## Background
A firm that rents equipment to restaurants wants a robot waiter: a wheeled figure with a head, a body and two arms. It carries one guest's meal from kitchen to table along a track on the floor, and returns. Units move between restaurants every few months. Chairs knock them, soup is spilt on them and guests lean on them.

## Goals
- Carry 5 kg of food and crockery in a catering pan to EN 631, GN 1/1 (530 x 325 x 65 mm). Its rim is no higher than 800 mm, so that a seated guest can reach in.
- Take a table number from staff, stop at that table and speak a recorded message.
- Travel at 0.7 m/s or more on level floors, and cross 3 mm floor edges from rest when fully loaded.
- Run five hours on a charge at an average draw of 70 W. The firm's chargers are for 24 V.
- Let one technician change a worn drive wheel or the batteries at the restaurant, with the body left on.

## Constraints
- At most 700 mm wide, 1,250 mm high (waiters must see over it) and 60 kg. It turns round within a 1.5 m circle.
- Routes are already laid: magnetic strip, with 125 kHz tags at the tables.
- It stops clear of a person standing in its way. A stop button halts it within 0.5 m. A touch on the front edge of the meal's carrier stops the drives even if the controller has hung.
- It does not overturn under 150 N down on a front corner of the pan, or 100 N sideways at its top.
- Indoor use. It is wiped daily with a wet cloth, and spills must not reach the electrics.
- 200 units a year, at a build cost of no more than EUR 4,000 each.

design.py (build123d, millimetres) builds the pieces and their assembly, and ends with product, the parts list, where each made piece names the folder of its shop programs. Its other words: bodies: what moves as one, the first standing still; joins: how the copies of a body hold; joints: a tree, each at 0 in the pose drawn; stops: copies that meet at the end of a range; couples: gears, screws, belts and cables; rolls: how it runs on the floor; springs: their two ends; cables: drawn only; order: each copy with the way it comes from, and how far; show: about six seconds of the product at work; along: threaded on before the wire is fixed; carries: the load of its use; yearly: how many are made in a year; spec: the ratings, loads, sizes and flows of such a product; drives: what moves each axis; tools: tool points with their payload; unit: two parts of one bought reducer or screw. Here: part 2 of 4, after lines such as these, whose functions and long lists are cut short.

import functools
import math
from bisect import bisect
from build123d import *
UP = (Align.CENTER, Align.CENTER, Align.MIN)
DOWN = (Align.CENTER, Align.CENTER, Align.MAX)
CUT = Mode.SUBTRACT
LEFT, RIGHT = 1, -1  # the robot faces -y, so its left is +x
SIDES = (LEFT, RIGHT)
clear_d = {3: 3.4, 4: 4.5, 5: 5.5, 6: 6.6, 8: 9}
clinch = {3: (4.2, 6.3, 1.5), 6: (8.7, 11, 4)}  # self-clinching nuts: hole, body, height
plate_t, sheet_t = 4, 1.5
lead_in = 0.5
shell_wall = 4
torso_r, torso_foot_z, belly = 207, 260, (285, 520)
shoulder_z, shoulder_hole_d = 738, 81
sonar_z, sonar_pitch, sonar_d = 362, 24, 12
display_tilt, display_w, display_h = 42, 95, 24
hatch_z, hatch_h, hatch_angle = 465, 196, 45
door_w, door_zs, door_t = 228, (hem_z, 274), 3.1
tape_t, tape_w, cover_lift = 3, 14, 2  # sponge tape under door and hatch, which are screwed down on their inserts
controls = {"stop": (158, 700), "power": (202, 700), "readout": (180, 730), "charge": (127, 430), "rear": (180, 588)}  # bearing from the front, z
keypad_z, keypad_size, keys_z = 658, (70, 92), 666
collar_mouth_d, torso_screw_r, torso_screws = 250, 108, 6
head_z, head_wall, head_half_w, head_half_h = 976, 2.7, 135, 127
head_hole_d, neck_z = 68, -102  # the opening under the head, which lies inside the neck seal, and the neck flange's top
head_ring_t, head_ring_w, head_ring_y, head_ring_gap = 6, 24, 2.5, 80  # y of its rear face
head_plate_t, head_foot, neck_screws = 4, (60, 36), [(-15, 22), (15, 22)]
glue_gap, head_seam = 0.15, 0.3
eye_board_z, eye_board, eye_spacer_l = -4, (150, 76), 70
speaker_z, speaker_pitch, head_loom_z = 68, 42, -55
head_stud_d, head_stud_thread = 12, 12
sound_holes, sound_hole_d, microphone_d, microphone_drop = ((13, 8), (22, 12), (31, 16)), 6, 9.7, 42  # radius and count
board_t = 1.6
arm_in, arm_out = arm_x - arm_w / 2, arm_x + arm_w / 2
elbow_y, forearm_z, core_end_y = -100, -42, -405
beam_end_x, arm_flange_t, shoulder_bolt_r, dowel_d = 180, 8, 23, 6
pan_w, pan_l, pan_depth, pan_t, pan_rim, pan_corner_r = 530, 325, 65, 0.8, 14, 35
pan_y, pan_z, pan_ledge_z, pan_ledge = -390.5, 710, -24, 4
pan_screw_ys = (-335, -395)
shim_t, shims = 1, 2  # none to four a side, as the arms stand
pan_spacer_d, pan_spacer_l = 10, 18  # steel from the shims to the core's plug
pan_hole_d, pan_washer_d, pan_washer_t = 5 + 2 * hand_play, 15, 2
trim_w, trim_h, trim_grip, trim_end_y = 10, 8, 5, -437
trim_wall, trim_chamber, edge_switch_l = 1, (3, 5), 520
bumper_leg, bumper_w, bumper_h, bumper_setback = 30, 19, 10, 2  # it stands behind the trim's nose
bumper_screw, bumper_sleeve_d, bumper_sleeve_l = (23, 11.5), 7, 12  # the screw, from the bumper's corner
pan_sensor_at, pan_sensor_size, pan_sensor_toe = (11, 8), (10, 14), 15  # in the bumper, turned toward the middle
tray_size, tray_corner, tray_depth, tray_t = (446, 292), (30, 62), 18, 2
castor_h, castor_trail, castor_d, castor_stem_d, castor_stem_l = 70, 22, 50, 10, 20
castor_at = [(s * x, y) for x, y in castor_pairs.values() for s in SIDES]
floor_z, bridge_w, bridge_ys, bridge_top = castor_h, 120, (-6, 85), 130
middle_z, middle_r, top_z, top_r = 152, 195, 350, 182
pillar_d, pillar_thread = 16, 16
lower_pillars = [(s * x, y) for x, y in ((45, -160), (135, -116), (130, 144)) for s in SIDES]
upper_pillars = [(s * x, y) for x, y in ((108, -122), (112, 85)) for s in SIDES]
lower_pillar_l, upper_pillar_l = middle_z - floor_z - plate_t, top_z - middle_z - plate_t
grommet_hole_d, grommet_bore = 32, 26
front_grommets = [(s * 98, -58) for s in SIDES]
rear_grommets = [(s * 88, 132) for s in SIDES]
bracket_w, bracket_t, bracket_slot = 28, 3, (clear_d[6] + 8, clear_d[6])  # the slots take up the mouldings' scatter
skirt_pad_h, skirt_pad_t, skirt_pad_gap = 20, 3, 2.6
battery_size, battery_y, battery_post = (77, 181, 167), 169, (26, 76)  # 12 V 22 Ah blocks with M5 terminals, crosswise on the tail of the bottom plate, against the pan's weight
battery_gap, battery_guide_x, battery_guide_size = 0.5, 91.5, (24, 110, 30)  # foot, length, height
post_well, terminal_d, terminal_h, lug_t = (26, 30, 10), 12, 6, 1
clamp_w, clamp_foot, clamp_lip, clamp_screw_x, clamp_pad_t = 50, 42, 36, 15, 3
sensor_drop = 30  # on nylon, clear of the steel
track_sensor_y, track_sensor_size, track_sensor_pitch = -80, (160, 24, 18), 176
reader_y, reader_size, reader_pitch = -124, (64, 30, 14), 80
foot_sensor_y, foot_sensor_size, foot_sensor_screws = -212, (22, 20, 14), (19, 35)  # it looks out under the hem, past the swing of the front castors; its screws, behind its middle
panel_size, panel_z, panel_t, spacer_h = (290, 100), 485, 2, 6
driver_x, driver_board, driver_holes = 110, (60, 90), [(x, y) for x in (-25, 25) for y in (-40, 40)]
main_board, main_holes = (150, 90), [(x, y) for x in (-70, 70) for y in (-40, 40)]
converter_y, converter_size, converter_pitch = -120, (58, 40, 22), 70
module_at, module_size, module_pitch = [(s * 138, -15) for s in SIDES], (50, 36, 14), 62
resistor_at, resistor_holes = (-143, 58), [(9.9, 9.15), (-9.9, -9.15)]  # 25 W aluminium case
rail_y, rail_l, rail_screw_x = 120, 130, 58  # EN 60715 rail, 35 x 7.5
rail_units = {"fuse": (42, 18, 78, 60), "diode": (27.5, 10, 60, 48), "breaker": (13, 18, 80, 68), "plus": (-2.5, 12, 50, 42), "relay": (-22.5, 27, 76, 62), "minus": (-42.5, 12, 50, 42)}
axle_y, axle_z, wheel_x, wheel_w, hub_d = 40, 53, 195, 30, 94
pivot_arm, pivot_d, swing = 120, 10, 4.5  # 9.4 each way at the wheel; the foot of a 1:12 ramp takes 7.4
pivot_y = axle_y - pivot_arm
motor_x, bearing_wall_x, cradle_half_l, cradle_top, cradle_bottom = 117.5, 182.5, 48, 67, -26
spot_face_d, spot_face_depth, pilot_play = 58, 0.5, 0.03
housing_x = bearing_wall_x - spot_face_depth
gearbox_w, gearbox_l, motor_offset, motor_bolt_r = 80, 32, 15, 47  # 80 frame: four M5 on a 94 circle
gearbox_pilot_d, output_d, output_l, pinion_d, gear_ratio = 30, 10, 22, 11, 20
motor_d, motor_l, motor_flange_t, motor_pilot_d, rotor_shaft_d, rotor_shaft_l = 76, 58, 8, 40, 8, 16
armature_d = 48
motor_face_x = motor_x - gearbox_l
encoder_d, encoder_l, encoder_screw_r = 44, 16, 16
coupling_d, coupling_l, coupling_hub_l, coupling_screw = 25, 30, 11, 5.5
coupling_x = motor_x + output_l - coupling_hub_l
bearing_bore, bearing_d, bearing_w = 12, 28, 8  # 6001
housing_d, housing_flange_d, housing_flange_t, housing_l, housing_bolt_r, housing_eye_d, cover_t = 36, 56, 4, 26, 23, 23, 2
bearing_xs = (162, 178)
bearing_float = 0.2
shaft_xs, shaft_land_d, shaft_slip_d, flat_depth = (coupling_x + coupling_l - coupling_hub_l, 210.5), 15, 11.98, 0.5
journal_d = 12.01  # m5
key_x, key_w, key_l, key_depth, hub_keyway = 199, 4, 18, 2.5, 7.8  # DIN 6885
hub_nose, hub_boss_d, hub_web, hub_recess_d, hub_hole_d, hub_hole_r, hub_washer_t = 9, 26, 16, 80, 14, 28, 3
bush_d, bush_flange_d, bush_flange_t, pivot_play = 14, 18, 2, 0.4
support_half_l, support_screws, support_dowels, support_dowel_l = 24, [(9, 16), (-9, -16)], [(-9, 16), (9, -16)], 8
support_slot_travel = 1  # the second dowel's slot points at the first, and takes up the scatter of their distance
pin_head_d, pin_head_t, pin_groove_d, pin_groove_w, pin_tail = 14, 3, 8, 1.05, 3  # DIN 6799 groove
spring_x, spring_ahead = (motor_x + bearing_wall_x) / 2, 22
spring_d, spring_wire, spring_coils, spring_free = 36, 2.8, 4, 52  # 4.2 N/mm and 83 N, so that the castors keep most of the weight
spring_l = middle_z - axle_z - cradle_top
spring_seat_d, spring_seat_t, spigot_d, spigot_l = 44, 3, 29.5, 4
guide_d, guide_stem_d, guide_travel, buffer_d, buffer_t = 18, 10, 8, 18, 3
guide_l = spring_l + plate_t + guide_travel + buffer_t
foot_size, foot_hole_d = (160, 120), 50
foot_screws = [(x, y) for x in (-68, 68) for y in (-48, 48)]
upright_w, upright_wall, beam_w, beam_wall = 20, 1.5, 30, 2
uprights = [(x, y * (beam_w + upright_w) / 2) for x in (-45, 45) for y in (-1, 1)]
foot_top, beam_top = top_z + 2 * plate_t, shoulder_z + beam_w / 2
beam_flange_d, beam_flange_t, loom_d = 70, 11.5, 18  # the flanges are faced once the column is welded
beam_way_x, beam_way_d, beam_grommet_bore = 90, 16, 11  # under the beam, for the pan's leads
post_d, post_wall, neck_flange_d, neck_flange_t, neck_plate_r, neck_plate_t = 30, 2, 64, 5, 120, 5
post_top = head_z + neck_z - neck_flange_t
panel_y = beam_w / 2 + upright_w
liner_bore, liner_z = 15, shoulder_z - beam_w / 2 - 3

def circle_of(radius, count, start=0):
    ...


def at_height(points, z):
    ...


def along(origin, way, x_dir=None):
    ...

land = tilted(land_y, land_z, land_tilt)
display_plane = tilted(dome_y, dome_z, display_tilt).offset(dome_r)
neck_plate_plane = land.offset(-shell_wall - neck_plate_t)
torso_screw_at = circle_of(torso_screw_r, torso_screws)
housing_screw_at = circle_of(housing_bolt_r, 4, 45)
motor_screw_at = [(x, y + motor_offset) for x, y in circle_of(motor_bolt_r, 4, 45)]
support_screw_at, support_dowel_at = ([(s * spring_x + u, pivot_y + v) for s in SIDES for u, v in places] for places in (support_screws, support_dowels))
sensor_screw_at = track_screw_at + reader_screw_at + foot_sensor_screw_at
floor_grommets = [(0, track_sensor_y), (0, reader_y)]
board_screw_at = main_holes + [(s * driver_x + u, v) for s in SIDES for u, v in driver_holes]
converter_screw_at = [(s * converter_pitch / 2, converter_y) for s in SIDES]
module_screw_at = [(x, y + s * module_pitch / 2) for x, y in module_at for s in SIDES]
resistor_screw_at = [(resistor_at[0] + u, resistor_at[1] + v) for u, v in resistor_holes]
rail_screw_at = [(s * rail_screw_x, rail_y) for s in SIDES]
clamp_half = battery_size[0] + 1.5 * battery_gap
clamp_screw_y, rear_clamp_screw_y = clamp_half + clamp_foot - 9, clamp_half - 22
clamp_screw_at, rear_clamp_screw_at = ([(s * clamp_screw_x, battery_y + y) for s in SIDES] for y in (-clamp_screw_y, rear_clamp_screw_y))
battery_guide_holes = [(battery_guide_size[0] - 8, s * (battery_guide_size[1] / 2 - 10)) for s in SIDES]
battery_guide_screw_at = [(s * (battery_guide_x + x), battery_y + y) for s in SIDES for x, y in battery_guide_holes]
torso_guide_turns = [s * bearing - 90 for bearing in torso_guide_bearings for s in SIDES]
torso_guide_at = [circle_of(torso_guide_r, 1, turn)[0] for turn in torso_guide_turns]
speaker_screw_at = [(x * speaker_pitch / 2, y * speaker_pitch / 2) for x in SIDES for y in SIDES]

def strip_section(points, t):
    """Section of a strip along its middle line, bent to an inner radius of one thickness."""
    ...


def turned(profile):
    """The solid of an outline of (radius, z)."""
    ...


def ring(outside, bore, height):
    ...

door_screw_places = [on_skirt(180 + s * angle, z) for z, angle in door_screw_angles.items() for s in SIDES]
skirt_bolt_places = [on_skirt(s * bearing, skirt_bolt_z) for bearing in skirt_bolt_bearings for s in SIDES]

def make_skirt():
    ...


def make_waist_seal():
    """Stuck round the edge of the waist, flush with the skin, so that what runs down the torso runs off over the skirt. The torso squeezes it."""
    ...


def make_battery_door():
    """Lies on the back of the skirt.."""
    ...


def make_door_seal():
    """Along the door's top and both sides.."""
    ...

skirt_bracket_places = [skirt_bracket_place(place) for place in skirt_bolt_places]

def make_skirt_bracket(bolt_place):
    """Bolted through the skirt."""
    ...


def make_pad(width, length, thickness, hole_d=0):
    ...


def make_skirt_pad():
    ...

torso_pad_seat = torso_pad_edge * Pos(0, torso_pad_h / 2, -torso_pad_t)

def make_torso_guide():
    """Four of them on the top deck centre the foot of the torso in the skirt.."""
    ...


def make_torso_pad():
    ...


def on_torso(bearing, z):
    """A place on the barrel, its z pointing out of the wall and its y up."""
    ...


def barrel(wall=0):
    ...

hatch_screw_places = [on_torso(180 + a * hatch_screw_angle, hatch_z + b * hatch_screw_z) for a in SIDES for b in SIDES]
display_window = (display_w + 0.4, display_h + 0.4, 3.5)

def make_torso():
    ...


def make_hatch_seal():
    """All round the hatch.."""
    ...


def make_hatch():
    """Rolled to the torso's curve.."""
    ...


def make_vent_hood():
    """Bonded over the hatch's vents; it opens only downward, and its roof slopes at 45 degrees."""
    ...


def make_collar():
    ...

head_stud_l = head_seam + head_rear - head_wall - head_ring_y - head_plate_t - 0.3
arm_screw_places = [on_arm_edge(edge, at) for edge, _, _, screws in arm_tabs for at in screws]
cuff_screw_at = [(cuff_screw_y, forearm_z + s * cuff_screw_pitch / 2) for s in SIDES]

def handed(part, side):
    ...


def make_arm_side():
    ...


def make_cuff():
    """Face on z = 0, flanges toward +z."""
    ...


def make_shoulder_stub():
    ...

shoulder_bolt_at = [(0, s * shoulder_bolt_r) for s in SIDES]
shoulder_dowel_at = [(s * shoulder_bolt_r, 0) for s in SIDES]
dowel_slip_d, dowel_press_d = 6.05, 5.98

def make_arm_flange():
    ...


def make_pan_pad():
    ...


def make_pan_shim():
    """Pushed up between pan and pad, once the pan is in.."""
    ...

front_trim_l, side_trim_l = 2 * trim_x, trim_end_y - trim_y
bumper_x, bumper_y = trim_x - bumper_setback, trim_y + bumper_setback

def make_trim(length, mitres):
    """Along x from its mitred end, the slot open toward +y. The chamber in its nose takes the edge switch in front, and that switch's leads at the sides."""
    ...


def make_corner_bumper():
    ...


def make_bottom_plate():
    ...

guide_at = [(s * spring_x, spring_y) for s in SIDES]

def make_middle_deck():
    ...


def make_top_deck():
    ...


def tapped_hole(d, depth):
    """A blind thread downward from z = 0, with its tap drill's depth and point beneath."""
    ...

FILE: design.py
def make_pillar(length, d=pillar_d, size=8, depth=pillar_thread):
    with BuildPart() as pillar:
        Cylinder(d / 2, length, align=UP)
        chamfer(pillar.edges().filter_by(GeomType.CIRCLE), lead_in)
        with Locations(Pos(0, 0, length), Rot(180, 0, 0)):
            add(tapped_hole(size, depth), mode=CUT)
    return pillar.part


def make_head_stud():
    return make_pillar(head_stud_l, head_stud_d, 5, head_stud_thread)


def make_battery_cradle():
    """One of the two angles between which the batteries slide in; its upright leg's inner face lies on x = 0."""
    t, (foot, length, height) = sheet_t, battery_guide_size
    with BuildPart() as cradle:
        with BuildSketch(Plane.XZ):
            add(strip_section([(t / 2, height), (t / 2, t / 2), (foot, t / 2)], t))
        extrude(amount=length / 2, both=True)
        with Locations(*battery_guide_holes):
            Hole(clear_d[4] / 2, t)
    return cradle.part


clamp_z = floor_z + plate_t + battery_size[2] + clamp_pad_t - 1


def battery_clamp(foot_z, foot_end, screw_y, screw):
    """About the middle of the batteries, its foot on z = 0 and its lip over their lids."""
    t, high = sheet_t, clamp_z - foot_z
    with BuildPart() as clamp:
        with BuildSketch(Plane.YZ):
            add(strip_section([(clamp_half - clamp_lip, high + t / 2), (clamp_half + t / 2, high + t / 2), (clamp_half + t / 2, t / 2), (foot_end, t / 2)], t))
        extrude(amount=clamp_w / 2, both=True)
        with Locations(*[(s * clamp_screw_x, screw_y) for s in SIDES]):
            Hole(clear_d[screw] / 2, t)
    return clamp.part


def make_battery_clamp():
    """The front one stands on the middle deck."""
    return battery_clamp(middle_z + plate_t, clamp_half + clamp_foot, clamp_screw_y, 6)


def make_rear_battery_clamp():
    """Hooks under the bottom plate, and is screwed from beneath."""
    return battery_clamp(floor_z - sheet_t, rear_clamp_screw_y - 9, rear_clamp_screw_y, 4)


def make_clamp_pad():
    return make_pad(clamp_w - 4, clamp_lip - 6, clamp_pad_t)


# ---------------------------------------------------------------- drive unit
guide_slot = (24, guide_stem_d + 2 * pivot_play + 0.8)


def cradle_wall(top, bore, screws, hole_d):
    """About the axle, with a nose that reaches forward under the bottom plate to the pivot."""
    with BuildSketch() as wall:
        Polygon((-cradle_half_l, cradle_bottom), (cradle_half_l, cradle_bottom), (cradle_half_l, top), (-cradle_half_l, top),
                (-cradle_half_l, 34), (30 - pivot_arm, 12), (-pivot_arm - 15, 12), (-pivot_arm - 15, -13), align=None)
        fillet(wall.vertices().group_by(Axis.X)[0], 12)
        fillet(wall.vertices().sort_by_distance((cradle_half_l, cradle_bottom))[0], 6)
        Circle(bore / 2, mode=CUT)
        with Locations(*screws):
            Circle(hole_d / 2, mode=CUT)
        with Locations((-pivot_arm, 0)):
            Circle(bush_d / 2, mode=CUT)
    return wall.sketch


def make_cradle(side):
    """The motor's wall and the spring's floor, about the middle of the axle."""
    t = plate_t
    with BuildPart() as cradle:
        with BuildSketch(Plane.XZ):
            add(strip_section([(motor_x + t / 2, cradle_top - 2.25 * t), (motor_x + t / 2, cradle_top - t / 2), (bearing_wall_x + 5, cradle_top - t / 2)], t))
        extrude(amount=cradle_half_l, both=True)
        with BuildSketch(Plane.YZ.offset(motor_x)):
            add(cradle_wall(cradle_top - 2.25 * t, gearbox_pilot_d, motor_screw_at, clear_d[5]))
        extrude(amount=t)
        with BuildSketch(Plane.XY.offset(cradle_top)):
            with Locations((spring_x, -spring_ahead)):
                SlotOverall(*guide_slot, rotation=90)
        extrude(amount=-t, mode=CUT)
    return handed(cradle.part, side)


def make_bearing_wall(side):
    """Faced and bored in line with the gearbox's seat, once it is welded to the cradle."""
    with BuildPart() as wall:
        with BuildSketch(Plane.YZ.offset(bearing_wall_x)):
            add(cradle_wall(cradle_top - plate_t, housing_d, housing_screw_at, 4))
        extrude(amount=-plate_t)
        with BuildSketch(Plane.YZ.offset(housing_x)):
            Circle(spot_face_d / 2)
        extrude(amount=spot_face_depth, mode=CUT)
    return handed(wall.part, side)


def make_spring_seat():
    return ring(spring_seat_d, spring_d + 0.6, spring_seat_t)


support_w = bearing_wall_x - motor_x - 2 * (plate_t + bush_flange_t + pivot_play)
support_pin_z = floor_z - axle_z
support_hole_at, support_slot_at = support_dowels
support_slot_angle = math.degrees(math.atan2(support_hole_at[1] - support_slot_at[1], support_hole_at[0] - support_slot_at[0]))


def make_support():
    """Hangs under the bottom plate on two screws; two dowels, one in a hole and one in a slot, set the axle's direction."""
    t, x, bottom = plate_t, (support_w - plate_t) / 2, -support_pin_z - 13
    with BuildPart() as support:
        with BuildSketch(Plane.XZ):
            add(strip_section([(-x, bottom), (-x, -t / 2), (x, -t / 2), (x, bottom)], t))
        extrude(amount=support_half_l, both=True)
        fillet(support.edges().filter_by(Axis.X).group_by(Axis.Z)[0], 8)
        with Locations(along((0, 0, -support_pin_z), (1, 0, 0))):
            Hole(pivot_d / 2, support_w)
        for places, d in ((support_screws, clear_d[6]), ([support_hole_at], dowel_slip_d)):
            with Locations(*places):
                Hole(d / 2, t)
        with BuildSketch():
            with Locations(support_slot_at):
                SlotCenterToCenter(support_slot_travel, dowel_slip_d, rotation=support_slot_angle)
        extrude(amount=-t, mode=CUT)
    return support.part


pin_r, pin_grip = pivot_d / 2 - 0.02, bearing_wall_x - motor_x + 2 * pivot_play
pin_l = pin_grip + pin_groove_w + pin_tail
pin_profile = [(0, -pin_head_t), (pin_head_d / 2, -pin_head_t), (pin_head_d / 2, 0), (pin_r, 0), (pin_r, pin_l - lead_in), (pin_r - lead_in, pin_l), (0, pin_l)]


def make_pivot_pin():
    with BuildPart() as pin:
        add(turned(pin_profile))
        with Locations((0, 0, pin_grip)):
            add(ring(pin_head_d, pin_groove_d, pin_groove_w), mode=CUT)
    return pin.part


guide_shoulder = guide_l - spring_l + guide_travel + buffer_t
guide_profile = [(0, 0), (0, guide_l), (spigot_d / 2 - lead_in, guide_l), (spigot_d / 2, guide_l - lead_in), (spigot_d / 2, guide_l - spigot_l + 1), (spigot_d / 2 - 1, guide_l - spigot_l),
                 (guide_d / 2, guide_l - spigot_l), (guide_d / 2, guide_shoulder), (guide_stem_d / 2, guide_shoulder), (guide_stem_d / 2, lead_in), (guide_stem_d / 2 - lead_in, 0)]
guide_thread = 12


def make_spring_guide():
    with BuildPart() as guide:
        add(turned(guide_profile[::-1]))
        with Locations(Pos(0, 0, guide_l), Rot(180, 0, 0)):
            add(tapped_hole(6, guide_thread), mode=CUT)
    return guide.part


def make_spring():
    return ring(spring_d, spring_d - 2 * spring_wire, spring_l)


def make_buffer():
    return ring(buffer_d, guide_stem_d - 0.3, buffer_t)


housing_end, housing_floor = housing_flange_t - housing_l, bearing_xs[0] - bearing_float - housing_x


def make_bearing_housing():
    r, bore = (housing_d - pilot_play) / 2, bearing_d / 2
    with BuildPart() as housing:
        add(turned([(housing_eye_d / 2, housing_end), (r - lead_in, housing_end), (r, housing_end + lead_in), (r, 0), (housing_flange_d / 2, 0), (housing_flange_d / 2, housing_flange_t),
                    (bore + lead_in, housing_flange_t), (bore, housing_flange_t - lead_in), (bore, housing_floor), (housing_eye_d / 2, housing_floor)]))
        with Locations(*housing_screw_at):
            Hole(clear_d[4] / 2, housing_flange_t)
    return housing.part


def make_bearing_cover():
    with BuildPart() as cover:
        add(ring(housing_flange_d, housing_eye_d, cover_t))
        with Locations(*housing_screw_at):
            Hole(clear_d[4] / 2, cover_t)
    return cover.part


shaft_l = shaft_xs[1] - shaft_xs[0]
shaft_land = (bearing_xs[0] + bearing_w - shaft_xs[0], bearing_xs[1] - shaft_xs[0])
shaft_flat_l, shaft_thread = 10, 12
seat_r, slip_r, journal_r = bearing_bore / 2, shaft_slip_d / 2, journal_d / 2
shaft_profile = [(0, 0), (slip_r - lead_in, 0), (slip_r, lead_in), (slip_r, shaft_land[0] - bearing_w - 1), (journal_r, shaft_land[0] - bearing_w), (journal_r, shaft_land[0]),
                 (shaft_land_d / 2, shaft_land[0]), (shaft_land_d / 2, shaft_land[1]), (journal_r, shaft_land[1]), (journal_r, shaft_land[1] + bearing_w - 1), (slip_r, shaft_land[1] + bearing_w),
                 (slip_r, shaft_l - lead_in), (slip_r - lead_in, shaft_l), (0, shaft_l)]


def make_wheel_shaft():
    """Keyway and flat face -y."""
    with BuildPart() as shaft:
        add(turned(shaft_profile))
        with Locations((0, 0, shaft_l)):
            add(tapped_hole(4, shaft_thread), mode=CUT)
        with BuildSketch(Plane.XZ.offset(seat_r - key_depth)):
            with Locations((0, key_x - shaft_xs[0])):
                SlotOverall(key_l, key_w, rotation=90)
        extrude(amount=key_depth, mode=CUT)
        with Locations((0, flat_depth - seat_r, 0)):
            Box(bearing_bore, 2, shaft_flat_l, align=(Align.CENTER, Align.MAX, Align.MIN), mode=CUT)
    return shaft.part


hub_nose_r, hub_nose_l = 8.5, 3
hub_hole_at = circle_of(hub_hole_r, 6)


def make_wheel_hub():
    r = hub_d / 2
    with BuildPart() as hub:
        add(turned([(seat_r, -hub_nose), (hub_nose_r, -hub_nose), (hub_nose_r, hub_nose_l - hub_nose), (hub_boss_d / 2, hub_nose_l - hub_nose), (hub_boss_d / 2, 0), (r, 0), (r, wheel_w),
                    (hub_recess_d / 2, wheel_w), (hub_recess_d / 2, hub_web), (seat_r, hub_web)]))
        with Locations((0, 0, -hub_nose)):
            Box(key_w, hub_keyway, hub_nose + hub_web, align=(Align.CENTER, Align.MAX, Align.MIN), mode=CUT)
        with Locations(*hub_hole_at):
            Hole(hub_hole_d / 2, hub_web)
    return hub.part


tyre_crown = 1


def make_tyre():
    with BuildPart() as tyre:
        with BuildSketch(Plane.XZ):
            with BuildLine():
                crown = ThreePointArc((axle_z - tyre_crown, -wheel_w / 2), (axle_z, 0), (axle_z - tyre_crown, wheel_w / 2))
                Polyline(crown @ 1, (hub_d / 2, wheel_w / 2), (hub_d / 2, -wheel_w / 2), crown @ 0)
            make_face()
        revolve()
    return tyre.part


def make_hub_washer():
    return ring(22, clear_d[4], hub_washer_t)


# ---------------------------------------------------------------- column
def make_column_foot():
    with BuildPart() as foot:
        with BuildSketch():
            RectangleRounded(*foot_size, 10)
            Circle(foot_hole_d / 2, mode=CUT)
            with Locations(*foot_screws):
                Circle(clear_d[6] / 2, mode=CUT)
            with Locations(*uprights):  # vents
                Circle(3, mode=CUT)
        extrude(amount=plate_t)
    return foot.part


def box_tube(width, wall, length):
    with BuildPart() as tube:
        with BuildSketch():
            RectangleRounded(width, width, 2 * wall)
            RectangleRounded(width - 2 * wall, width - 2 * wall, wall, mode=CUT)
        extrude(amount=length)
    return tube.part


upright_l, beam_l, post_l = beam_top - foot_top, 2 * (beam_end_x - beam_flange_t), post_top - beam_top


def make_upright():
    return box_tube(upright_w, upright_wall, upright_l)


def make_shoulder_beam():
    with BuildPart() as beam:
        add(box_tube(beam_w, beam_wall, beam_l))
        with Locations(along((0, 0, beam_l / 2), (0, 1, 0))):
            Hole(loom_d / 2, beam_w)
        with Locations(*[along((0, -beam_w / 2, beam_l / 2 + s * beam_way_x), (0, -1, 0)) for s in SIDES]):
            Hole(beam_way_d / 2, 2 * beam_wall)
    return beam.part


def make_beam_flange(thickness=beam_flange_t):
    with BuildPart() as flange:
        with BuildSketch():
            Circle(beam_flange_d / 2)
            Circle(loom_d / 2, mode=CUT)
            with Locations(*shoulder_bolt_at):
                Circle(4, mode=CUT)
            with Locations(*shoulder_dowel_at):
                Circle(dowel_press_d / 2, mode=CUT)
        extrude(amount=thickness)
    return flange.part


def make_neck_post():
    return ring(post_d, post_d - 2 * post_wall, post_l)


def make_neck_flange():
    with BuildPart() as flange:
        add(ring(neck_flange_d, loom_d, neck_flange_t))
        with Locations(*neck_screws):
            Hole(2.5, neck_flange_t)
    return flange.part


def make_neck_plate():
    middle = neck_plate_plane.offset(neck_plate_t / 2)
    post_y = middle.to_local_coords(middle.intersect(Axis.Z)).Y
    with BuildPart() as plate:
        with BuildSketch():
            Circle(neck_plate_r)
            with Locations((0, post_y)):
                Circle(post_d / 2 + 0.6, mode=CUT)
            with Locations(*circle_of(72, torso_screws, 30)):
                Circle(27, mode=CUT)
            with Locations(*torso_screw_at):
                Circle(2.5, mode=CUT)
        extrude(amount=neck_plate_t)
    return plate.part


def make_board_panel():
    with BuildPart() as panel:
        with BuildSketch():
            RectangleRounded(*panel_size, 6)
            with Locations(*board_screw_at):
                Circle(1.5, mode=CUT)
        extrude(amount=panel_t)
    return panel.part


def make_board(size, holes):
    with BuildPart() as board:
        with BuildSketch():
            RectangleRounded(*size, 2)
            with Locations(*holes):
                Circle(1.6, mode=CUT)
        extrude(amount=board_t)
    return board.part


# ---------------------------------------------------------------- bought parts
def make_screw(d, length, button=False):
    """ISO 4762 cap screw or ISO 7380 button head screw."""
    head_d = ({3: 5.7, 4: 7.6, 5: 9.5, 6: 10.5, 8: 14} if button else {3: 5.5, 4: 7, 5: 8.5, 6: 10, 8: 13})[d]
    head_h = 0.55 * d if button else d
    with BuildPart() as screw:
        with BuildSketch(Plane.XZ):
            with BuildLine():
                Polyline((head_d / 2, 0.08 * d), (head_d / 2, 0), (d / 2, 0), (d / 2, lead_in - length), (d / 2 - lead_in, -length), (0, -length), (0, head_h), (0.4 * d, head_h))
                if button:
                    RadiusArc((0.4 * d, head_h), (head_d / 2, 0.08 * d), d)
                else:
                    Polyline((0.4 * d, head_h), (head_d / 2 - 0.1 * d, head_h), (head_d / 2, 0.9 * d), (head_d / 2, 0.08 * d))
            make_face()
        revolve()
        with BuildSketch(Plane.XY.offset(head_h)):
            RegularPolygon((0.3 if button else 0.4) * d, 6, major_radius=False)
        extrude(amount=-0.55 * head_h, mode=CUT)
    return screw.part


def make_hex_spacer():
    with BuildPart() as spacer:
        with BuildSketch():
            RegularPolygon(5.5 / 2, 6, major_radius=False)
        extrude(amount=eye_spacer_l)
        with Locations((0, 0, 0), (0, 0, eye_spacer_l)):
            Hole(1.5, 8)
    return spacer.part


def make_set_screw():
    with BuildPart() as screw:
        Cylinder(2, 6, align=DOWN)
        with BuildSketch():
            RegularPolygon(1, 6, major_radius=False)
        extrude(amount=-2.3, mode=CUT)
    return screw.part


def make_insert(d, length):
    return turned([(d / 2, -length), (d / 2 + 0.5, -length), (d / 2 + 0.5, 0), (d / 2, 0)])


def make_clinch_nut(d):
    hole_d, body_d, height = clinch[d]
    return turned([(d / 2, -0.9), (hole_d / 2, -0.9), (hole_d / 2, 0), (body_d / 2, 0), (body_d / 2, height), (d / 2, height)])


def make_lock_nut(d):
    """ISO 7040."""
    flats, height, overall = {3: (5.5, 2.4, 4), 5: (8, 4.7, 6.2), 10: (16, 8.4, 11.4)}[d]
    with BuildPart() as nut:
        with BuildSketch():
            RegularPolygon(flats / 2, 6, major_radius=False)
        extrude(amount=height)
        Cylinder(0.47 * flats, overall, align=UP)
        Hole(d / 2, 2 * d)
    return nut.part


def make_neck_liner():
    return ring(loom_d - 0.1, liner_bore, head_z + neck_z - liner_z)


def make_resistor():
    with BuildPart() as resistor:
        Box(14.2, 27.3, 14.8, align=UP)
        with BuildSketch():
            with Locations(*resistor_holes):
                Rectangle(8.2, 9)
                Circle(1.6, mode=CUT)
        extrude(amount=2)
        with Locations(along((0, 0, 7.4), (0, 1, 0))):
            Cylinder(1, 51)
    return resistor.part


dowel_l = 16


def make_dowel(length):
    with BuildPart() as dowel:
        Cylinder(dowel_d / 2, length, align=UP)
        chamfer(dowel.edges().filter_by(GeomType.CIRCLE), 0.6)
    return dowel.part


def make_e_clip():
    with BuildPart() as clip:
        with BuildSketch():
            Circle(8)
            Circle(pin_groove_d / 2, mode=CUT)
            Rectangle(7, 10, align=(Align.CENTER, Align.MAX), mode=CUT)
        extrude(amount=1)
    return clip.part


def make_key():
    with BuildPart() as key:
        with BuildSketch():
            SlotOverall(key_l, key_w)
        extrude(amount=key_w)
    return key.part


def make_bush():
    return turned([(pivot_d / 2, -bush_flange_t), (bush_flange_d / 2, -bush_flange_t), (bush_flange_d / 2, 0), (bush_d / 2, 0), (bush_d / 2, plate_t), (pivot_d / 2, plate_t)])


def make_grommet(hole_d=grommet_hole_d, bore_d=grommet_bore, t=plate_t):
    r, bore = hole_d / 2, bore_d / 2
    return turned([(bore, -2), (r + 2, -2), (r + 2, 0), (r, 0), (r, t), (r + 2, t), (r + 2, t + 2), (bore, t + 2)])


motor_back = -motor_flange_t - motor_l
motor_bolt_at = circle_of(motor_bolt_r, 4, 45)
encoder_screw_at = [(s * encoder_screw_r, 0) for s in SIDES]


def make_gearbox_case():
    """Output face on z = 0; the input's axis lies above the output's."""
    with BuildPart() as case:
        with BuildSketch():
            with Locations((0, motor_offset)):
                RectangleRounded(gearbox_w, gearbox_w, 6)
        extrude(amount=-gearbox_l)
        Cylinder((gearbox_pilot_d - pilot_play) / 2, 3, align=UP)
        with Locations((0, 8, -10)):
            Cylinder(24, 12, align=DOWN, mode=CUT)
        Hole(output_d / 2 + 0.03, 27)
        with Locations(along((0, motor_offset, -gearbox_l), (0, 0, -1))):
            CounterBoreHole(pinion_d / 2 + 0.03, motor_pilot_d / 2 + 0.05, 2.5, 12)
        with Locations(*motor_screw_at):
            Hole(clear_d[5] / 2, gearbox_l)
    return case.part


def make_gearbox_output():
    with BuildPart() as output:
        add(turned([(0, -26), (output_d / 2, -26), (output_d / 2, -21.8), (8.9, -21.8), (8.9, -10.2), (output_d / 2, -10.2), (output_d / 2, output_l), (0, output_l)]))
        with Locations((0, flat_depth - output_d / 2, 6)):
            Box(output_d, 2, output_l, align=(Align.CENTER, Align.MAX, Align.MIN), mode=CUT)
    return output.part


def rotor_end(play=0):
    """The rotor shaft's section, with its flat."""
    with BuildSketch() as section:
        Circle(rotor_shaft_d / 2 + play)
        with Locations((0, 1 - rotor_shaft_d / 2 - play)):
            Rectangle(rotor_shaft_d, 2, align=(Align.CENTER, Align.MAX), mode=CUT)
    return section.sketch


def make_gearbox_input():
    """From the motor's flange."""
    with BuildPart() as pinion:
        add(turned([(0, 3), (pinion_d / 2, 3), (pinion_d / 2, 10.2), (pinion_d / 2 + 0.5, 10.2), (pinion_d / 2 + 0.5, 21.8), (0, 21.8)]))
        extrude(rotor_end(0.02), rotor_shaft_l + 1, mode=CUT)
    return pinion.part


def make_motor_case():
    """Flange face on z = 0."""
    with BuildPart() as case:
        with BuildSketch():
            RectangleRounded(gearbox_w, gearbox_w, 6)
            with Locations(*motor_bolt_at):
                Circle(clear_d[5] / 2, mode=CUT)
        extrude(amount=-motor_flange_t)
        Cylinder(motor_pilot_d / 2, 2, align=UP)
        with Locations((0, 0, -motor_flange_t)):
            Cylinder(motor_d / 2, motor_l, align=DOWN)
            Cylinder(armature_d / 2 + 1, motor_l - 8, align=DOWN, mode=CUT)
        Hole(rotor_shaft_d / 2 + 0.03, -motor_back)
        with Locations(*[(x, y, motor_back) for x, y in encoder_screw_at]):
            Hole(1.5, 6)
    return case.part


def make_motor_rotor():
    r = rotor_shaft_d / 2
    with BuildPart() as rotor:
        add(turned([(0, motor_back - 12), (r, motor_back - 12), (r, motor_back + 8.2), (armature_d / 2, motor_back + 8.2), (armature_d / 2, -motor_flange_t - 0.2),
                    (r, -motor_flange_t - 0.2), (r, 2.5), (0, 2.5)]))
        extrude(rotor_end(), rotor_shaft_l)
    return rotor.part


def make_encoder():
    with BuildPart() as encoder:
        Cylinder(encoder_d / 2, encoder_l, align=DOWN)
        Cylinder(4.2, 13, align=DOWN, mode=CUT)
        with Locations(*[along((s * encoder_screw_r, 0, -encoder_l), (0, 0, -1)) for s in SIDES]):
            CounterBoreHole(clear_d[3] / 2, 3, 4, encoder_l)
        with Locations((0, encoder_d / 2 - 2, -encoder_l / 2)):  # socket
            Box(14, 10, 7, align=(Align.CENTER, Align.MIN, Align.CENTER))
    return encoder.part


coupling_screw_zs = (coupling_screw, coupling_l - coupling_screw)


def make_coupling():
    """Two hubs, with the jaws and their solid spider between the shafts' ends."""
    bore_l = coupling_hub_l + 0.3
    with BuildPart() as coupling:
        Cylinder(coupling_d / 2, coupling_l, align=UP)
        Cylinder(output_d / 2, bore_l, align=UP, mode=CUT)
        with Locations((0, 0, coupling_l)):
            Cylinder(seat_r, bore_l, align=DOWN, mode=CUT)
        with Locations((0, 0, coupling_hub_l)):
            add(ring(coupling_d + 1, coupling_d - 1, coupling_l - 2 * coupling_hub_l), mode=CUT)
        with Locations(*[along((0, -coupling_d / 2, z), (0, -1, 0)) for z in coupling_screw_zs]):
            Hole(2, coupling_d / 2)
    return coupling.part


def make_castor_stem():
    """Top of its race on z = 0."""
    r = castor_stem_d / 2
    return turned([(0, -15.1), (9, -15.1), (9, -12.1), (5, -12.1), (5, -7), (21, -7), (21, -2), (19, 0), (r, 0), (r, castor_stem_l - 1), (r - 1, castor_stem_l), (0, castor_stem_l)])


castor_axle_z = castor_d / 2 - castor_h


def make_castor_fork():
    with BuildPart() as fork:
        with Locations((0, 0, -12)):
            add(ring(44, 10.1, 4.97))
        for x in (-13.5, 11):
            with BuildSketch(Plane.YZ.offset(x)):
                Polygon((-16, -12), (castor_trail - 8, castor_axle_z - 7), (castor_trail + 8, castor_axle_z - 7), (castor_trail + 8, castor_axle_z + 5), (16, -12), align=None)
            extrude(amount=2.5)
        with Locations(along((0, castor_trail, castor_axle_z), (1, 0, 0))):
            Cylinder(4, 30)
    return fork.part


def make_castor_wheel():
    with BuildPart() as wheel:
        Cylinder(castor_d / 2, 20)
        fillet(wheel.edges().filter_by(GeomType.CIRCLE), 4)
        Cylinder(8, 21.8)
        Hole(4.05, 20)
    return wheel.part


terminal_z = battery_size[2] - post_well[2] + terminal_h


def make_battery():
    with BuildPart() as battery:
        with BuildSketch():
            RectangleRounded(*battery_size[:2], 4)
        extrude(amount=battery_size[2])
        with Locations(*[(battery_post[0], s * battery_post[1], battery_size[2]) for s in SIDES]):
            Box(*post_well, align=DOWN, mode=CUT)
        with Locations(*[(battery_post[0], s * battery_post[1], terminal_z) for s in SIDES]):
            Cylinder(terminal_d / 2, terminal_h, align=DOWN)
            Hole(2.5, 10)
    return battery.part


def make_battery_fuse():
    """Its lug lies on the terminal, at the origin; its body lies along -y on the battery's lid."""
    lid = post_well[2] - terminal_h
    with BuildPart() as fuse:
        with BuildSketch(Plane.YZ):
            Polygon((-11, lug_t), (-13, lid + 7), (-52, lid + 7), (-52, lid), (-14, lid), (-12, 0), (0, 0), (0, lug_t), align=None)
        extrude(amount=5.5, both=True)
        Cylinder(5.5, lug_t, align=UP)
        Hole(2.65, lug_t)
    return fuse.part


def make_terminal_boot():
    """Grips the terminal, whose top is at the origin; the lead leaves along -y."""
    with BuildPart() as boot:
        add(turned([(terminal_d / 2 - 0.2, 1 - terminal_h), (9, 1 - terminal_h), (9, 6), (7, 8), (0, 8), (0, 6), (terminal_d / 2 - 0.2, 6)]))
        Box(11.2, 10, 6, align=(Align.CENTER, Align.MAX, Align.MIN), mode=CUT)
    return boot.part


ear_t = 3


def make_module(size, screw_pitch, screw=3, hung=False):
    """A cased unit with two mounting ears along x, at its foot or its top, and a socket on top."""
    with BuildPart() as module:
        with BuildSketch():
            RectangleRounded(*size[:2], 2)
        extrude(amount=size[2])
        with BuildSketch(Plane.XY.offset(size[2] - ear_t if hung else 0)):
            SlotOverall(screw_pitch + 10, 12)
            with GridLocations(screw_pitch, 0, 2, 1):
                Circle(clear_d[screw] / 2, mode=CUT)
        extrude(amount=ear_t)
        with Locations((0, 0, size[2])):
            Box(22, 7, 5, align=UP)
    return module.part


def make_foot_sensor():
    """Its top on z = 0 and its window toward -y; it hangs by the tail behind it."""
    with BuildPart() as sensor:
        with BuildSketch():
            RectangleRounded(*foot_sensor_size[:2], 4)
        extrude(amount=-foot_sensor_size[2])
        with BuildSketch():
            SlotCenterPoint((0, foot_sensor_screws[1] / 2), (0, foot_sensor_screws[1]), 12)
            with Locations(*[(0, y) for y in foot_sensor_screws]):
                Circle(clear_d[4] / 2, mode=CUT)
        extrude(amount=-ear_t)
        Box(12, 7, 5, align=UP)
    return sensor.part

def make_pan_sensor():
    """Its window toward -y."""
    with BuildPart() as sensor:
        Box(*pan_sensor_size, bumper_h, align=UP)
        with BuildSketch(Plane.XZ.offset(pan_sensor_size[1] / 2)):
            with Locations((0, bumper_h / 2)):
                SlotOverall(7, 3.5)
        extrude(amount=-0.3, mode=CUT)
    return sensor.part


def make_edge_switch():
    """Its back on y = 0."""
    with BuildPart() as switch:
        Box(edge_switch_l, trim_chamber[0] - 0.1, trim_chamber[1] - 0.2, align=(Align.CENTER, Align.MAX, Align.CENTER))
    return switch.part


rail_h = 7.5


def make_rail():
    with BuildPart() as rail:
        with BuildSketch(Plane.YZ):
            half = [(12.5, 1), (12.5, rail_h), (17.5, rail_h), (17.5, rail_h - 1), (13.5, rail_h - 1), (13.5, 0)]
            Polygon(*half, *[(-y, z) for y, z in half[::-1]], align=None)
        extrude(amount=rail_l / 2, both=True)
        with GridLocations(2 * rail_screw_x, 0, 2, 1):
            Hole(clear_d[4] / 2, 2)
    return rail.part


def make_rail_unit(name):
    """From the rail's underside; its foot snaps over the rail's flanges."""
    _, width, length, height = rail_units[name]
    with BuildPart() as unit:
        with BuildSketch(Plane.YZ):
            with Locations((0, 4)):
                Rectangle(length, height * 0.65, align=(Align.CENTER, Align.MIN))
                Rectangle(length * 0.55, height, align=(Align.CENTER, Align.MIN))
            Polygon((-18, 4), (18, 4), (17, rail_h - 1), (17.5, rail_h - 1), (17.5, rail_h), (-17.5, rail_h), (-17.5, rail_h - 1), (-17, rail_h - 1), align=None, mode=CUT)
            with Locations((16.5, rail_h), (19.5, 4)):  # frees the sprung catch
                Rectangle(1, 14, align=Align.MIN, mode=CUT)
        extrude(amount=width / 2, both=True)
        if name == "breaker":
            with Locations((0, 6, height + 4)):
                Box(10, 6, 9, align=UP)
    return unit.part


control_nut_z = -4.4


def make_control(name):
    """Panel face on z = 0; neck M22 x 1."""
    heads = {"stop": [(14.5, 0), (14.5, 8), (9, 8), (9, 14), (20, 14), (20, 20), (14, 25), (0, 27)], "power": [(14.5, 0), (14.5, 8), (11, 10), (0, 10)],
             "readout": [(14.5, 0), (14.5, 9), (13, 11), (0, 11)], "charge": [(14.5, 0), (14.5, 3), (10, 3), (10, -6), (8, -6), (8, 2), (0, 2)],
             "rear": [(13, 0), (12, 3), (0, 3)]}
    with BuildPart() as control:
        add(turned([(0, -36), (10, -36), (10, -16), (11, -16), (11, 0), *heads[name]]))
        if name == "power":
            Box(6, 22, 20, align=UP)
        if name == "charge":  # the contacts lie deep in three bores
            with Locations(*at_height(circle_of(4.5, 3, 90), 2)):
                Hole(1.4, 12)
    return control.part


def make_control_nut():
    with BuildPart() as nut:
        with BuildSketch():
            RegularPolygon(13.5, 8, major_radius=False)
            Circle(11, mode=CUT)
        extrude(amount=-5)
    return nut.part


def make_keypad():
    """A self-adhesive membrane, as it lies on the back."""
    with BuildPart() as keypad:
        with BuildPart() as keys:
            with BuildSketch(Plane.XZ.offset(-torso_r - 5)):
                with Locations((0, keys_z)):
                    with GridLocations(20, 17, 3, 4):
                        RectangleRounded(15, 12, 2)
            extrude(amount=20)
            add(barrel(-1.6), mode=Mode.INTERSECT)
        with BuildPart():
            with BuildSketch(Plane.XZ.offset(-torso_r - 5)):
                with Locations((0, keypad_z)):
                    RectangleRounded(*keypad_size, 4)
            extrude(amount=20)
            add(barrel(-1), mode=Mode.INTERSECT)
        add(barrel(-0.05), mode=CUT)
    return keypad.part


def make_display():
    """Its glass stands in the window; the board behind is bonded to the wall at its ends."""
    with BuildPart() as display:
        with BuildSketch(Plane.XY.offset(-1.5)):
            RectangleRounded(display_w, display_h, display_window[2])
        extrude(amount=-8.2)
        with Locations((0, 0, -9.7)):
            Box(display_w + 13, display_h + 8, board_t, align=DOWN)
            Box(24, 7, 8, align=DOWN)
    return display.part


def make_sonar():
    """Transducer faces on z = 0."""
    with BuildPart() as sonar:
        with GridLocations(0, sonar_pitch, 1, 2):
            Cylinder(sonar_d / 2, 4, align=DOWN)
        with Locations((0, 0, -3.5)):
            Box(20, 44, 8, align=DOWN)
    return sonar.part


def make_speaker():
    with BuildPart() as speaker:
        with BuildSketch():
            RectangleRounded(52, 52, 5)
            with Locations(*speaker_screw_at):
                Circle(1.6, mode=CUT)
        extrude(amount=2)
        add(turned([(0, 2), (23, 2), (14, 10), (14, 19), (0, 19)]))
    return speaker.part


def make_microphone():
    return turned([(0, -9.5), (microphone_d / 2, -9.5), (microphone_d / 2, -3), (0, -3)])


# ---------------------------------------------------------------- places
def on_axle(side, x, y=0, z=0):
    """z outward along the axle, y up."""
    return along((side * x, axle_y + y, axle_z + z), (side, 0, 0), (0, side, 0))


def on_shoulder(side, x):
    return along((side * x, 0, shoulder_z), (side, 0, 0), (0, side, 0))


def mirrored(place, side):
    plane = Plane(place)
    return along((side * plane.origin.X, plane.origin.Y, plane.origin.Z), (side * plane.z_dir.X, plane.z_dir.Y, plane.z_dir.Z))


FLIP = Rot(180, 0, 0)
RISE, FALL, AHEAD, BEHIND = (0, 0, 1), (0, 0, -1), (0, -1, 0), (0, 1, 0)
floor_top, middle_top, deck_top = floor_z + plate_t, middle_z + plate_t, top_z + plate_t
shoulders, head, back_of_head = Pos(0, 0, shoulder_z), Pos(0, 0, head_z), Pos(0, head_seam, head_z)
sensor_top = floor_z - sensor_drop
battery_places = [Pos(0, battery_y - s * (battery_size[0] + battery_gap) / 2, floor_top) * Rot(0, 0, 90 * s) for s in SIDES]  # front, rear
# The pack's plus, the two ends of the link, the pack's minus
terminal_places = [place * Pos(battery_post[0], s * battery_post[1], terminal_z) * Rot(0, 0, 90 - 90 * s) for place in battery_places for s in SIDES]
torso_guide_places = [Pos(*at, deck_top) * Rot(0, 0, turn) for at, turn in zip(torso_guide_at, torso_guide_turns)]
bumper_z, bumper_nut_z = pan_z - (pan_t + trim_h) / 2 - bumper_h, pan_z - pan_t - bumper_sleeve_l
bumper_places = [along((s * bumper_x, bumper_y, bumper_z + bumper_h / 2), (0, 0, -s), (-s, 0, 0)) * Pos(0, 0, -bumper_h / 2) for s in SIDES]
pan_wall_x, rim_z = pan_w / 2 - pan_rim, pan_z - pan_t / 2
pan_pad_x = pan_wall_x + shims * shim_t
pan_screw_z = shoulder_z + forearm_z
tray_z = pan_z + pan_ledge_z + pan_t
tray_floor = tray_z + 2 * tray_t - tray_depth
dish_at, bowl_at = (-74, -374), (86, -432)
guide_z = middle_z - guide_l
sonar_y = 1.6 - torso_r
pan_washer_places = [along((s * (pan_wall_x - pan_t), y, pan_screw_z), (-s, 0, 0)) for s in SIDES for y in pan_screw_ys]
cover_screw_places = [shoulders * mirrored(place, s) for s in SIDES for place in arm_screw_places]
cuff_screw_places = [shoulders * along((s * x, y, z), (s * way, 0, 0)) for s in SIDES for x, way in ((arm_in, -1), (arm_out, 1)) for y, z in cuff_screw_at]
head_plate_y, eye_board_y = head_ring_y + head_plate_t, head_ring_y - eye_spacer_l


def in_head(y, way, at=(0, 0), z=0):
    """A place on a plane across the head, its z forward (way -1) or rearward (+1) and its y up."""
    return head * along((at[0], y, at[1] + z), (0, way, 0), (-way, 0, 0))


def on_panel(at=(0, 0), lift=0):
    """A place on the boards' panel, its z rearward and its y up."""
    return along((0, panel_y + panel_t, panel_z), BEHIND, (-1, 0, 0)) * Pos(*at, lift)


if __name__ == "__main__":
    screw = functools.cache(make_screw)
    lower_pillar, upper_pillar, support, pin, clip, bush = make_pillar(lower_pillar_l), make_pillar(upper_pillar_l), make_support(), make_pivot_pin(), make_e_clip(), make_bush()
    castor_stem, castor_fork, castor_wheel = make_castor_stem(), make_castor_fork(), make_castor_wheel()
    gearbox, pinion, output, motor, rotor = make_gearbox_case(), make_gearbox_input(), make_gearbox_output(), make_motor_case(), make_motor_rotor()
    encoder, coupling, set_screw = make_encoder(), make_coupling(), make_set_screw()
    housing, cover, shaft, key, hub, tyre, hub_washer = make_bearing_housing(), make_bearing_cover(), make_wheel_shaft(), make_key(), make_wheel_hub(), make_tyre(), make_hub_washer()
    inner_ring, outer_ring = ring(17.1, bearing_bore, bearing_w), ring(bearing_d, 17.2, bearing_w)
    guide, spring, spring_seat, buffer, stop_washer = make_spring_guide(), make_spring(), make_spring_seat(), make_buffer(), ring(18, 6.4, 1.6)
    spacer, grommet, clinch_nut, battery, driver = ring(6, 3.2, spacer_h), make_grommet(), make_clinch_nut(6), make_battery(), make_board(driver_board, driver_holes)
    upright, beam_flange, dowel, control_nut, hex_spacer = make_upright(), make_beam_flange(), make_dowel(dowel_l), make_control_nut(), make_hex_spacer()
    front_bracket, rear_bracket = (make_skirt_bracket(place) for place in skirt_bolt_places[::2])
    skirt_pad, torso_guide, torso_pad, boot, support_dowel = make_skirt_pad(), make_torso_guide(), make_torso_pad(), make_terminal_boot(), make_dowel(support_dowel_l)
    stub, arm_flange, arm_side, cuff, pad = make_shoulder_stub(), make_arm_flange(), make_arm_side(), make_cuff(), make_pan_pad()
    side_trim, bumper = make_trim(side_trim_l, 1), make_corner_bumper()
    nut_3, nut_5, nut_10, small_clinch_nut = make_lock_nut(3), make_lock_nut(5), make_lock_nut(10), make_clinch_nut(3)
    washer_3, washer_5, washer_6, washer_10 = ring(9, 3.2, 0.8), ring(10, 5.3, 1), ring(12, 6.4, 1.6), ring(20, 10.5, 2)
    sensor_spacer, pan_spacer, bumper_sleeve = ring(10, 4.2, sensor_drop), ring(pan_spacer_d, 5.3, pan_spacer_l), ring(bumper_sleeve_d, 3.2, bumper_sleeve_l)
    insert_3, insert_4, washer_4, pan_washer = make_insert(3, 4), make_insert(4, 6), ring(9, 4.3, 0.8), ring(pan_washer_d, 5.3, pan_washer_t)
    battery_cradle, shim, pan_sensor, beam_grommet = make_battery_cradle(), make_pan_shim(), make_pan_sensor(), make_grommet(beam_way_d, beam_grommet_bore, beam_wall)
    assembly = Compound(children=[
        Pos(0, 0, floor_z) * make_bottom_plate(),  # Bottom plate-1
        *[place * lower_pillar for place in at_height(lower_pillars, floor_top)],  # Lower pillar
        *[place * FLIP * screw(8, 16, True) for place in at_height(lower_pillars, floor_z)],  # Bottom plate screw
        *[place * castor_stem for place in at_height(castor_at, castor_h)],  # Castor stem
        *[place * castor_fork for place in at_height(castor_at, castor_h)],  # Castor fork
        *[along((x, y + castor_trail, castor_d / 2), (1, 0, 0)) * castor_wheel for x, y in castor_at],  # Castor wheel
        *[place * washer_10 for place in at_height(castor_at, floor_top)],  # Castor washer
        *[place * nut_10 for place in at_height(castor_at, floor_top + 2)],  # Castor nut
        *[place * sensor_spacer for place in at_height(sensor_screw_at, sensor_top)],  # Sensor spacer
        Pos(0, track_sensor_y, sensor_top - track_sensor_size[2]) * make_module(track_sensor_size, track_sensor_pitch, 4, hung=True),  # Track sensor-1
        Pos(0, reader_y, sensor_top - reader_size[2]) * make_module(reader_size, reader_pitch, 4, hung=True),  # Tag reader-1
        Pos(0, foot_sensor_y, sensor_top) * make_foot_sensor(),  # Foot sensor-1
        *[place * FLIP * screw(4, 40) for place in at_height(sensor_screw_at, sensor_top - ear_t)],  # Sensor screw
        *[Pos(s * spring_x, pivot_y, floor_z) * support for s in SIDES],  # Support
        *[place * support_dowel for place in at_height(support_dowel_at, floor_top - support_dowel_l)],  # Support dowel
        *[place * FLIP * screw(6, 16) for place in at_height(support_screw_at, floor_z - plate_t)],  # Support screw
        *[place * clinch_nut for place in at_height(support_screw_at, floor_top)],  # Support nut
        *[on_axle(s, bearing_wall_x + pivot_play, -pivot_arm) * FLIP * pin for s in SIDES],  # Pivot pin
        *[on_axle(s, motor_x - pivot_play - pin_groove_w + 0.02, -pivot_arm) * clip for s in SIDES],  # Pivot clip
        Pos(0, axle_y, axle_z) * make_cradle(LEFT),  # Left cradle-1
        Pos(0, axle_y, axle_z) * make_cradle(RIGHT),  # Right cradle-1
        Pos(0, axle_y, axle_z) * make_bearing_wall(LEFT),  # Left bearing wall-1
        Pos(0, axle_y, axle_z) * make_bearing_wall(RIGHT),  # Right bearing wall-1
        *[place * spring_seat for place in at_height(guide_at, middle_z - spring_l)],  # Spring seat
        *[on_axle(s, x, -pivot_arm) * turn * bush for s in SIDES for x, turn in ((motor_x + plate_t, FLIP), (bearing_wall_x - plate_t, Rot()))],  # Bush
        *[on_axle(s, motor_x) * gearbox for s in SIDES],  # Gearbox case
        *[on_axle(s, motor_x) * output for s in SIDES],  # Gearbox output
        *[on_axle(s, motor_face_x, z=motor_offset) * pinion for s in SIDES],  # Gearbox input
        *[on_axle(s, motor_face_x, z=motor_offset) * motor for s in SIDES],  # Motor case
        *[on_axle(s, motor_face_x, z=motor_offset) * rotor for s in SIDES],  # Motor rotor
        *[on_axle(s, motor_face_x + motor_back, z=motor_offset) * encoder for s in SIDES],  # Encoder
        *[on_axle(s, motor_face_x + motor_back - encoder_l + 4, z=motor_offset) * Pos(*at) * FLIP * screw(3, 16) for s in SIDES for at in encoder_screw_at],  # Encoder screw
        *[on_axle(s, motor_face_x - motor_flange_t) * Pos(*at) * FLIP * screw(5, 55) for s in SIDES for at in motor_screw_at],  # Motor screw
        *[on_axle(s, motor_x + plate_t) * Pos(*at) * nut_5 for s in SIDES for at in motor_screw_at],  # Motor nut
        *[on_axle(s, coupling_x) * coupling for s in SIDES],  # Coupling
        *[on_axle(s, coupling_x + z, z=flat_depth - r - 6) * Rot(90, 0, 0) * set_screw for s in SIDES for z, r in zip(coupling_screw_zs, (output_d / 2, seat_r))],  # Coupling screw
        *[on_axle(s, housing_x) * housing for s in SIDES],  # Bearing housing
        *[on_axle(s, x) * outer_ring for s in SIDES for x in bearing_xs],  # Bearing outer ring
        *[on_axle(s, x) * inner_ring for s in SIDES for x in bearing_xs],  # Bearing inner ring
        *[on_axle(s, housing_x + housing_flange_t) * cover for s in SIDES],  # Bearing cover
        *[on_axle(s, housing_x + housing_flange_t + cover_t) * Pos(*at) * screw(4, 10) for s in SIDES for at in housing_screw_at],  # Housing screw
        *[on_axle(s, shaft_xs[0]) * shaft for s in SIDES],  # Wheel shaft
        *[Pos(s * key_x, axle_y, axle_z - seat_r + key_depth) * FLIP * key for s in SIDES],  # Key
        *[on_axle(s, wheel_x) * hub for s in SIDES],  # Wheel hub
        *[on_axle(s, wheel_x + wheel_w / 2) * tyre for s in SIDES],  # Tyre
        *[on_axle(s, wheel_x + hub_web) * hub_washer for s in SIDES],  # Hub washer
        *[on_axle(s, wheel_x + hub_web + hub_washer_t) * screw(4, 12) for s in SIDES],  # Hub screw
        *[place * guide for place in at_height(guide_at, guide_z)],  # Spring guide
        *[place * spring for place in at_height(guide_at, middle_z - spring_l)],  # Spring
        *[place * buffer for place in at_height(guide_at, guide_z) + at_height(guide_at, guide_z + guide_shoulder - buffer_t)],  # Buffer
        *[place * stop_washer for place in at_height(guide_at, guide_z - 1.6)],  # Stop washer
        *[place * FLIP * screw(6, 12, True) for place in at_height(guide_at, guide_z - 1.6)],  # Stop screw
        *[place * screw(6, 12, True) for place in at_height(guide_at, middle_top)],  # Guide screw
        Pos(0, 0, middle_z) * make_middle_deck(),  # Middle deck-1
        *[place * screw(8, 16, True) for place in at_height(lower_pillars, middle_top)],  # Middle deck screw
        *[place * upper_pillar for place in at_height(upper_pillars, middle_top)],  # Upper pillar
        *[place * FLIP * screw(8, 16, True) for place in at_height(upper_pillars, middle_z)],  # Upper pillar screw
        *[place * grommet for place in [*at_height(front_grommets, middle_z), *at_height(front_grommets + rear_grommets, top_z), in_head(head_ring_y, 1, z=head_loom_z), *at_height(floor_grommets, floor_z)]],  # Grommet
        *[Pos(s * battery_guide_x, battery_y, floor_top) * Rot(0, 0, 90 - 90 * s) * battery_cradle for s in SIDES],  # Battery cradle
        *[place * screw(4, 6, True) for place in at_height(battery_guide_screw_at, floor_top + sheet_t)],  # Battery cradle screw
        *[place * battery for place in battery_places],  # Battery
        terminal_places[0] * make_battery_fuse(),  # Battery fuse-1
        *[place * Pos(0, 0, lug) * screw(5, 8, True) for place, lug in zip(terminal_places, (lug_t, 0, 0, 0))],  # Terminal screw
        *[place * boot for place in terminal_places],  # Terminal boot
        Pos(0, battery_y, middle_top) * Rot(0, 0, 180) * make_battery_clamp(),  # Battery clamp-1
        Pos(0, battery_y, floor_z - sheet_t) * make_rear_battery_clamp(),  # Rear battery clamp-1
        *[Pos(0, battery_y - s * (clamp_half - clamp_lip / 2 - 1), clamp_z - clamp_pad_t) * make_clamp_pad() for s in SIDES],  # Clamp pad
        *[place * screw(6, 12) for place in at_height(clamp_screw_at, middle_top + sheet_t)],  # Clamp screw
        *[place * FLIP * washer_4 for place in at_height(rear_clamp_screw_at, floor_z - sheet_t)],  # Rear clamp washer
        *[place * FLIP * screw(4, 6, True) for place in at_height(rear_clamp_screw_at, floor_z - sheet_t - 0.8)],  # Rear clamp screw
        Pos(0, 0, top_z) * make_top_deck(),  # Top deck-1
        *[place * screw(8, 16, True) for place in at_height(upper_pillars, deck_top)],  # Top deck screw
        *[place * FLIP * clinch_nut for place in at_height(foot_screws + torso_guide_at, top_z) + at_height(clamp_screw_at, middle_z)],  # Clinch nut
        Pos(0, converter_y, deck_top) * make_module(converter_size, converter_pitch, 4),  # Converter-1
        *[place * screw(4, 8) for place in at_height(converter_screw_at, deck_top + ear_t)],  # Converter screw
        Pos(*module_at[0], deck_top) * Rot(0, 0, 90) * make_module(module_size, module_pitch),  # Voice module-1
        Pos(*module_at[1], deck_top) * Rot(0, 0, 90) * make_module(module_size, module_pitch),  # Radio-1
        *[place * screw(3, 8) for place in at_height(module_screw_at, deck_top + ear_t)],  # Module screw
        Pos(*resistor_at, deck_top) * make_resistor(),  # Braking resistor-1
        *[place * screw(3, 6, True) for place in at_height(resistor_screw_at, deck_top + 2)],  # Resistor screw
        Pos(0, rail_y, deck_top) * make_rail(),  # Rail-1
        *[place * screw(4, 6, True) for place in at_height(rail_screw_at, deck_top + 1)],  # Rail screw
        Pos(rail_units["fuse"][0], rail_y, deck_top) * make_rail_unit("fuse"),  # Fuse holder-1
        Pos(rail_units["diode"][0], rail_y, deck_top) * make_rail_unit("diode"),  # Charge diode-1
        Pos(rail_units["breaker"][0], rail_y, deck_top) * make_rail_unit("breaker"),  # Breaker-1
        Pos(rail_units["relay"][0], rail_y, deck_top) * make_rail_unit("relay"),  # Relay-1
        *[Pos(rail_units[name][0], rail_y, deck_top) * make_rail_unit(name) for name in ("plus", "minus")],  # Terminal block
        Pos(0, 0, deck_top) * make_column_foot(),  # Column foot-1
        *[place * screw(6, 12) for place in at_height(foot_screws, foot_top)],  # Foot screw
        *[place * upright for place in at_height(uprights, foot_top)],  # Upright
        on_shoulder(LEFT, -beam_l / 2) * make_shoulder_beam(),  # Shoulder beam-1
        *[on_shoulder(s, beam_l / 2) * beam_flange for s in SIDES],  # Beam flange
        *[Pos(s * beam_way_x, 0, shoulder_z - beam_w / 2) * beam_grommet for s in SIDES],  # Beam grommet
        *[on_shoulder(s, beam_end_x + 6 - dowel_l) * Pos(*at) * dowel for s in SIDES for at in shoulder_dowel_at],  # Dowel
        Pos(0, 0, beam_top) * make_neck_post(),  # Neck post-1
        neck_plate_plane.location * make_neck_plate(),  # Neck plate-1
        Pos(0, 0, post_top) * make_neck_flange(),  # Neck flange-1
        Pos(0, 0, liner_z) * make_neck_liner(),  # Neck liner-1
        on_panel(lift=-panel_t) * make_board_panel(),  # Board panel-1
        *[on_panel(at) * spacer for at in board_screw_at],  # Board spacer
        on_panel(lift=spacer_h) * make_board(main_board, main_holes),  # Main board-1
        *[on_panel((-s * driver_x, 0), spacer_h) * driver for s in SIDES],  # Driver board
        *[on_panel(at, spacer_h + board_t) * screw(3, 12) for at in board_screw_at],  # Board screw
        make_skirt(),  # Skirt-1
        make_waist_seal(),  # Waist seal-1
        *[place * Pos(0, 0, cover_lift - 0.05) * insert_4 for place in door_screw_places],  # Door insert
        make_battery_door(),  # Battery door-1
        make_door_seal(),  # Door seal-1
        *[place * Pos(0, 0, cover_lift + door_t) * screw(4, 8, True) for place in door_screw_places],  # Door screw
        *[place * front_bracket for place in skirt_bracket_places[:2]],  # Front skirt bracket
        *[place * rear_bracket for place in skirt_bracket_places[2:]],  # Rear skirt bracket
        *[place * Pos(0, 0, bracket_t) * clinch_nut for place in skirt_bracket_places],  # Bracket nut
        *[place * Pos(0, 0, -shell_wall - skirt_pad_gap) * skirt_pad for place in skirt_bolt_places],  # Skirt pad
        *[place * washer_5 for place in skirt_bolt_places],  # Skirt washer
        *[place * Pos(0, 0, 1) * screw(5, 20, True) for place in skirt_bolt_places],  # Skirt bolt
        *[place * Pos(0, 0, -shell_wall - skirt_pad_gap - bracket_t) * FLIP * nut_5 for place in skirt_bolt_places],  # Skirt nut
        *[place * Pos(0, 0, -plate_t - 1.6) * washer_6 for place in skirt_bracket_places],  # Bracket washer
        *[place * Pos(0, 0, -plate_t - 1.6) * FLIP * screw(6, 16) for place in skirt_bracket_places],  # Skirt screw
        *[place * torso_guide for place in torso_guide_places],  # Torso guide
        *[place * torso_pad_seat * torso_pad for place in torso_guide_places],  # Torso pad
        *[place * Pos(0, 0, bracket_t) * washer_6 for place in torso_guide_places],  # Torso guide washer
        *[place * Pos(0, 0, bracket_t + 1.6) * screw(6, 16) for place in torso_guide_places],  # Torso guide screw
        make_torso(),  # Torso-1
        display_plane.location * make_display(),  # Chest display-1
        along((0, sonar_y, sonar_z), (0, -1, 0), (1, 0, 0)) * make_sonar(),  # Sonar-1
        on_torso(*controls["stop"]) * make_control("stop"),  # Stop button-1
        on_torso(*controls["power"]) * make_control("power"),  # Power switch-1
        on_torso(*controls["readout"]) * make_control("readout"),  # Battery readout-1
        on_torso(*controls["charge"]) * make_control("charge"),  # Charge socket-1
        on_torso(*controls["rear"]) * make_control("rear"),  # Rear sensor-1
        *[on_torso(*at) * Pos(0, 0, control_nut_z) * control_nut for at in controls.values()],  # Panel nut
        make_keypad(),  # Keypad-1
        *[place * Pos(0, 0, cover_lift - 0.02) * insert_4 for place in hatch_screw_places],  # Hatch insert
        Pos(0, 0, hatch_z) * make_hatch(),  # Hatch-1
        Pos(0, 0, hatch_z) * make_hatch_seal(),  # Hatch seal-1
        Pos(0, 0, hatch_z) * make_vent_hood(),  # Vent hood-1
        *[place * Pos(0, 0, cover_lift + sheet_t) * screw(4, 6, True) for place in hatch_screw_places],  # Hatch screw
        land.location * make_collar(),  # Collar-1
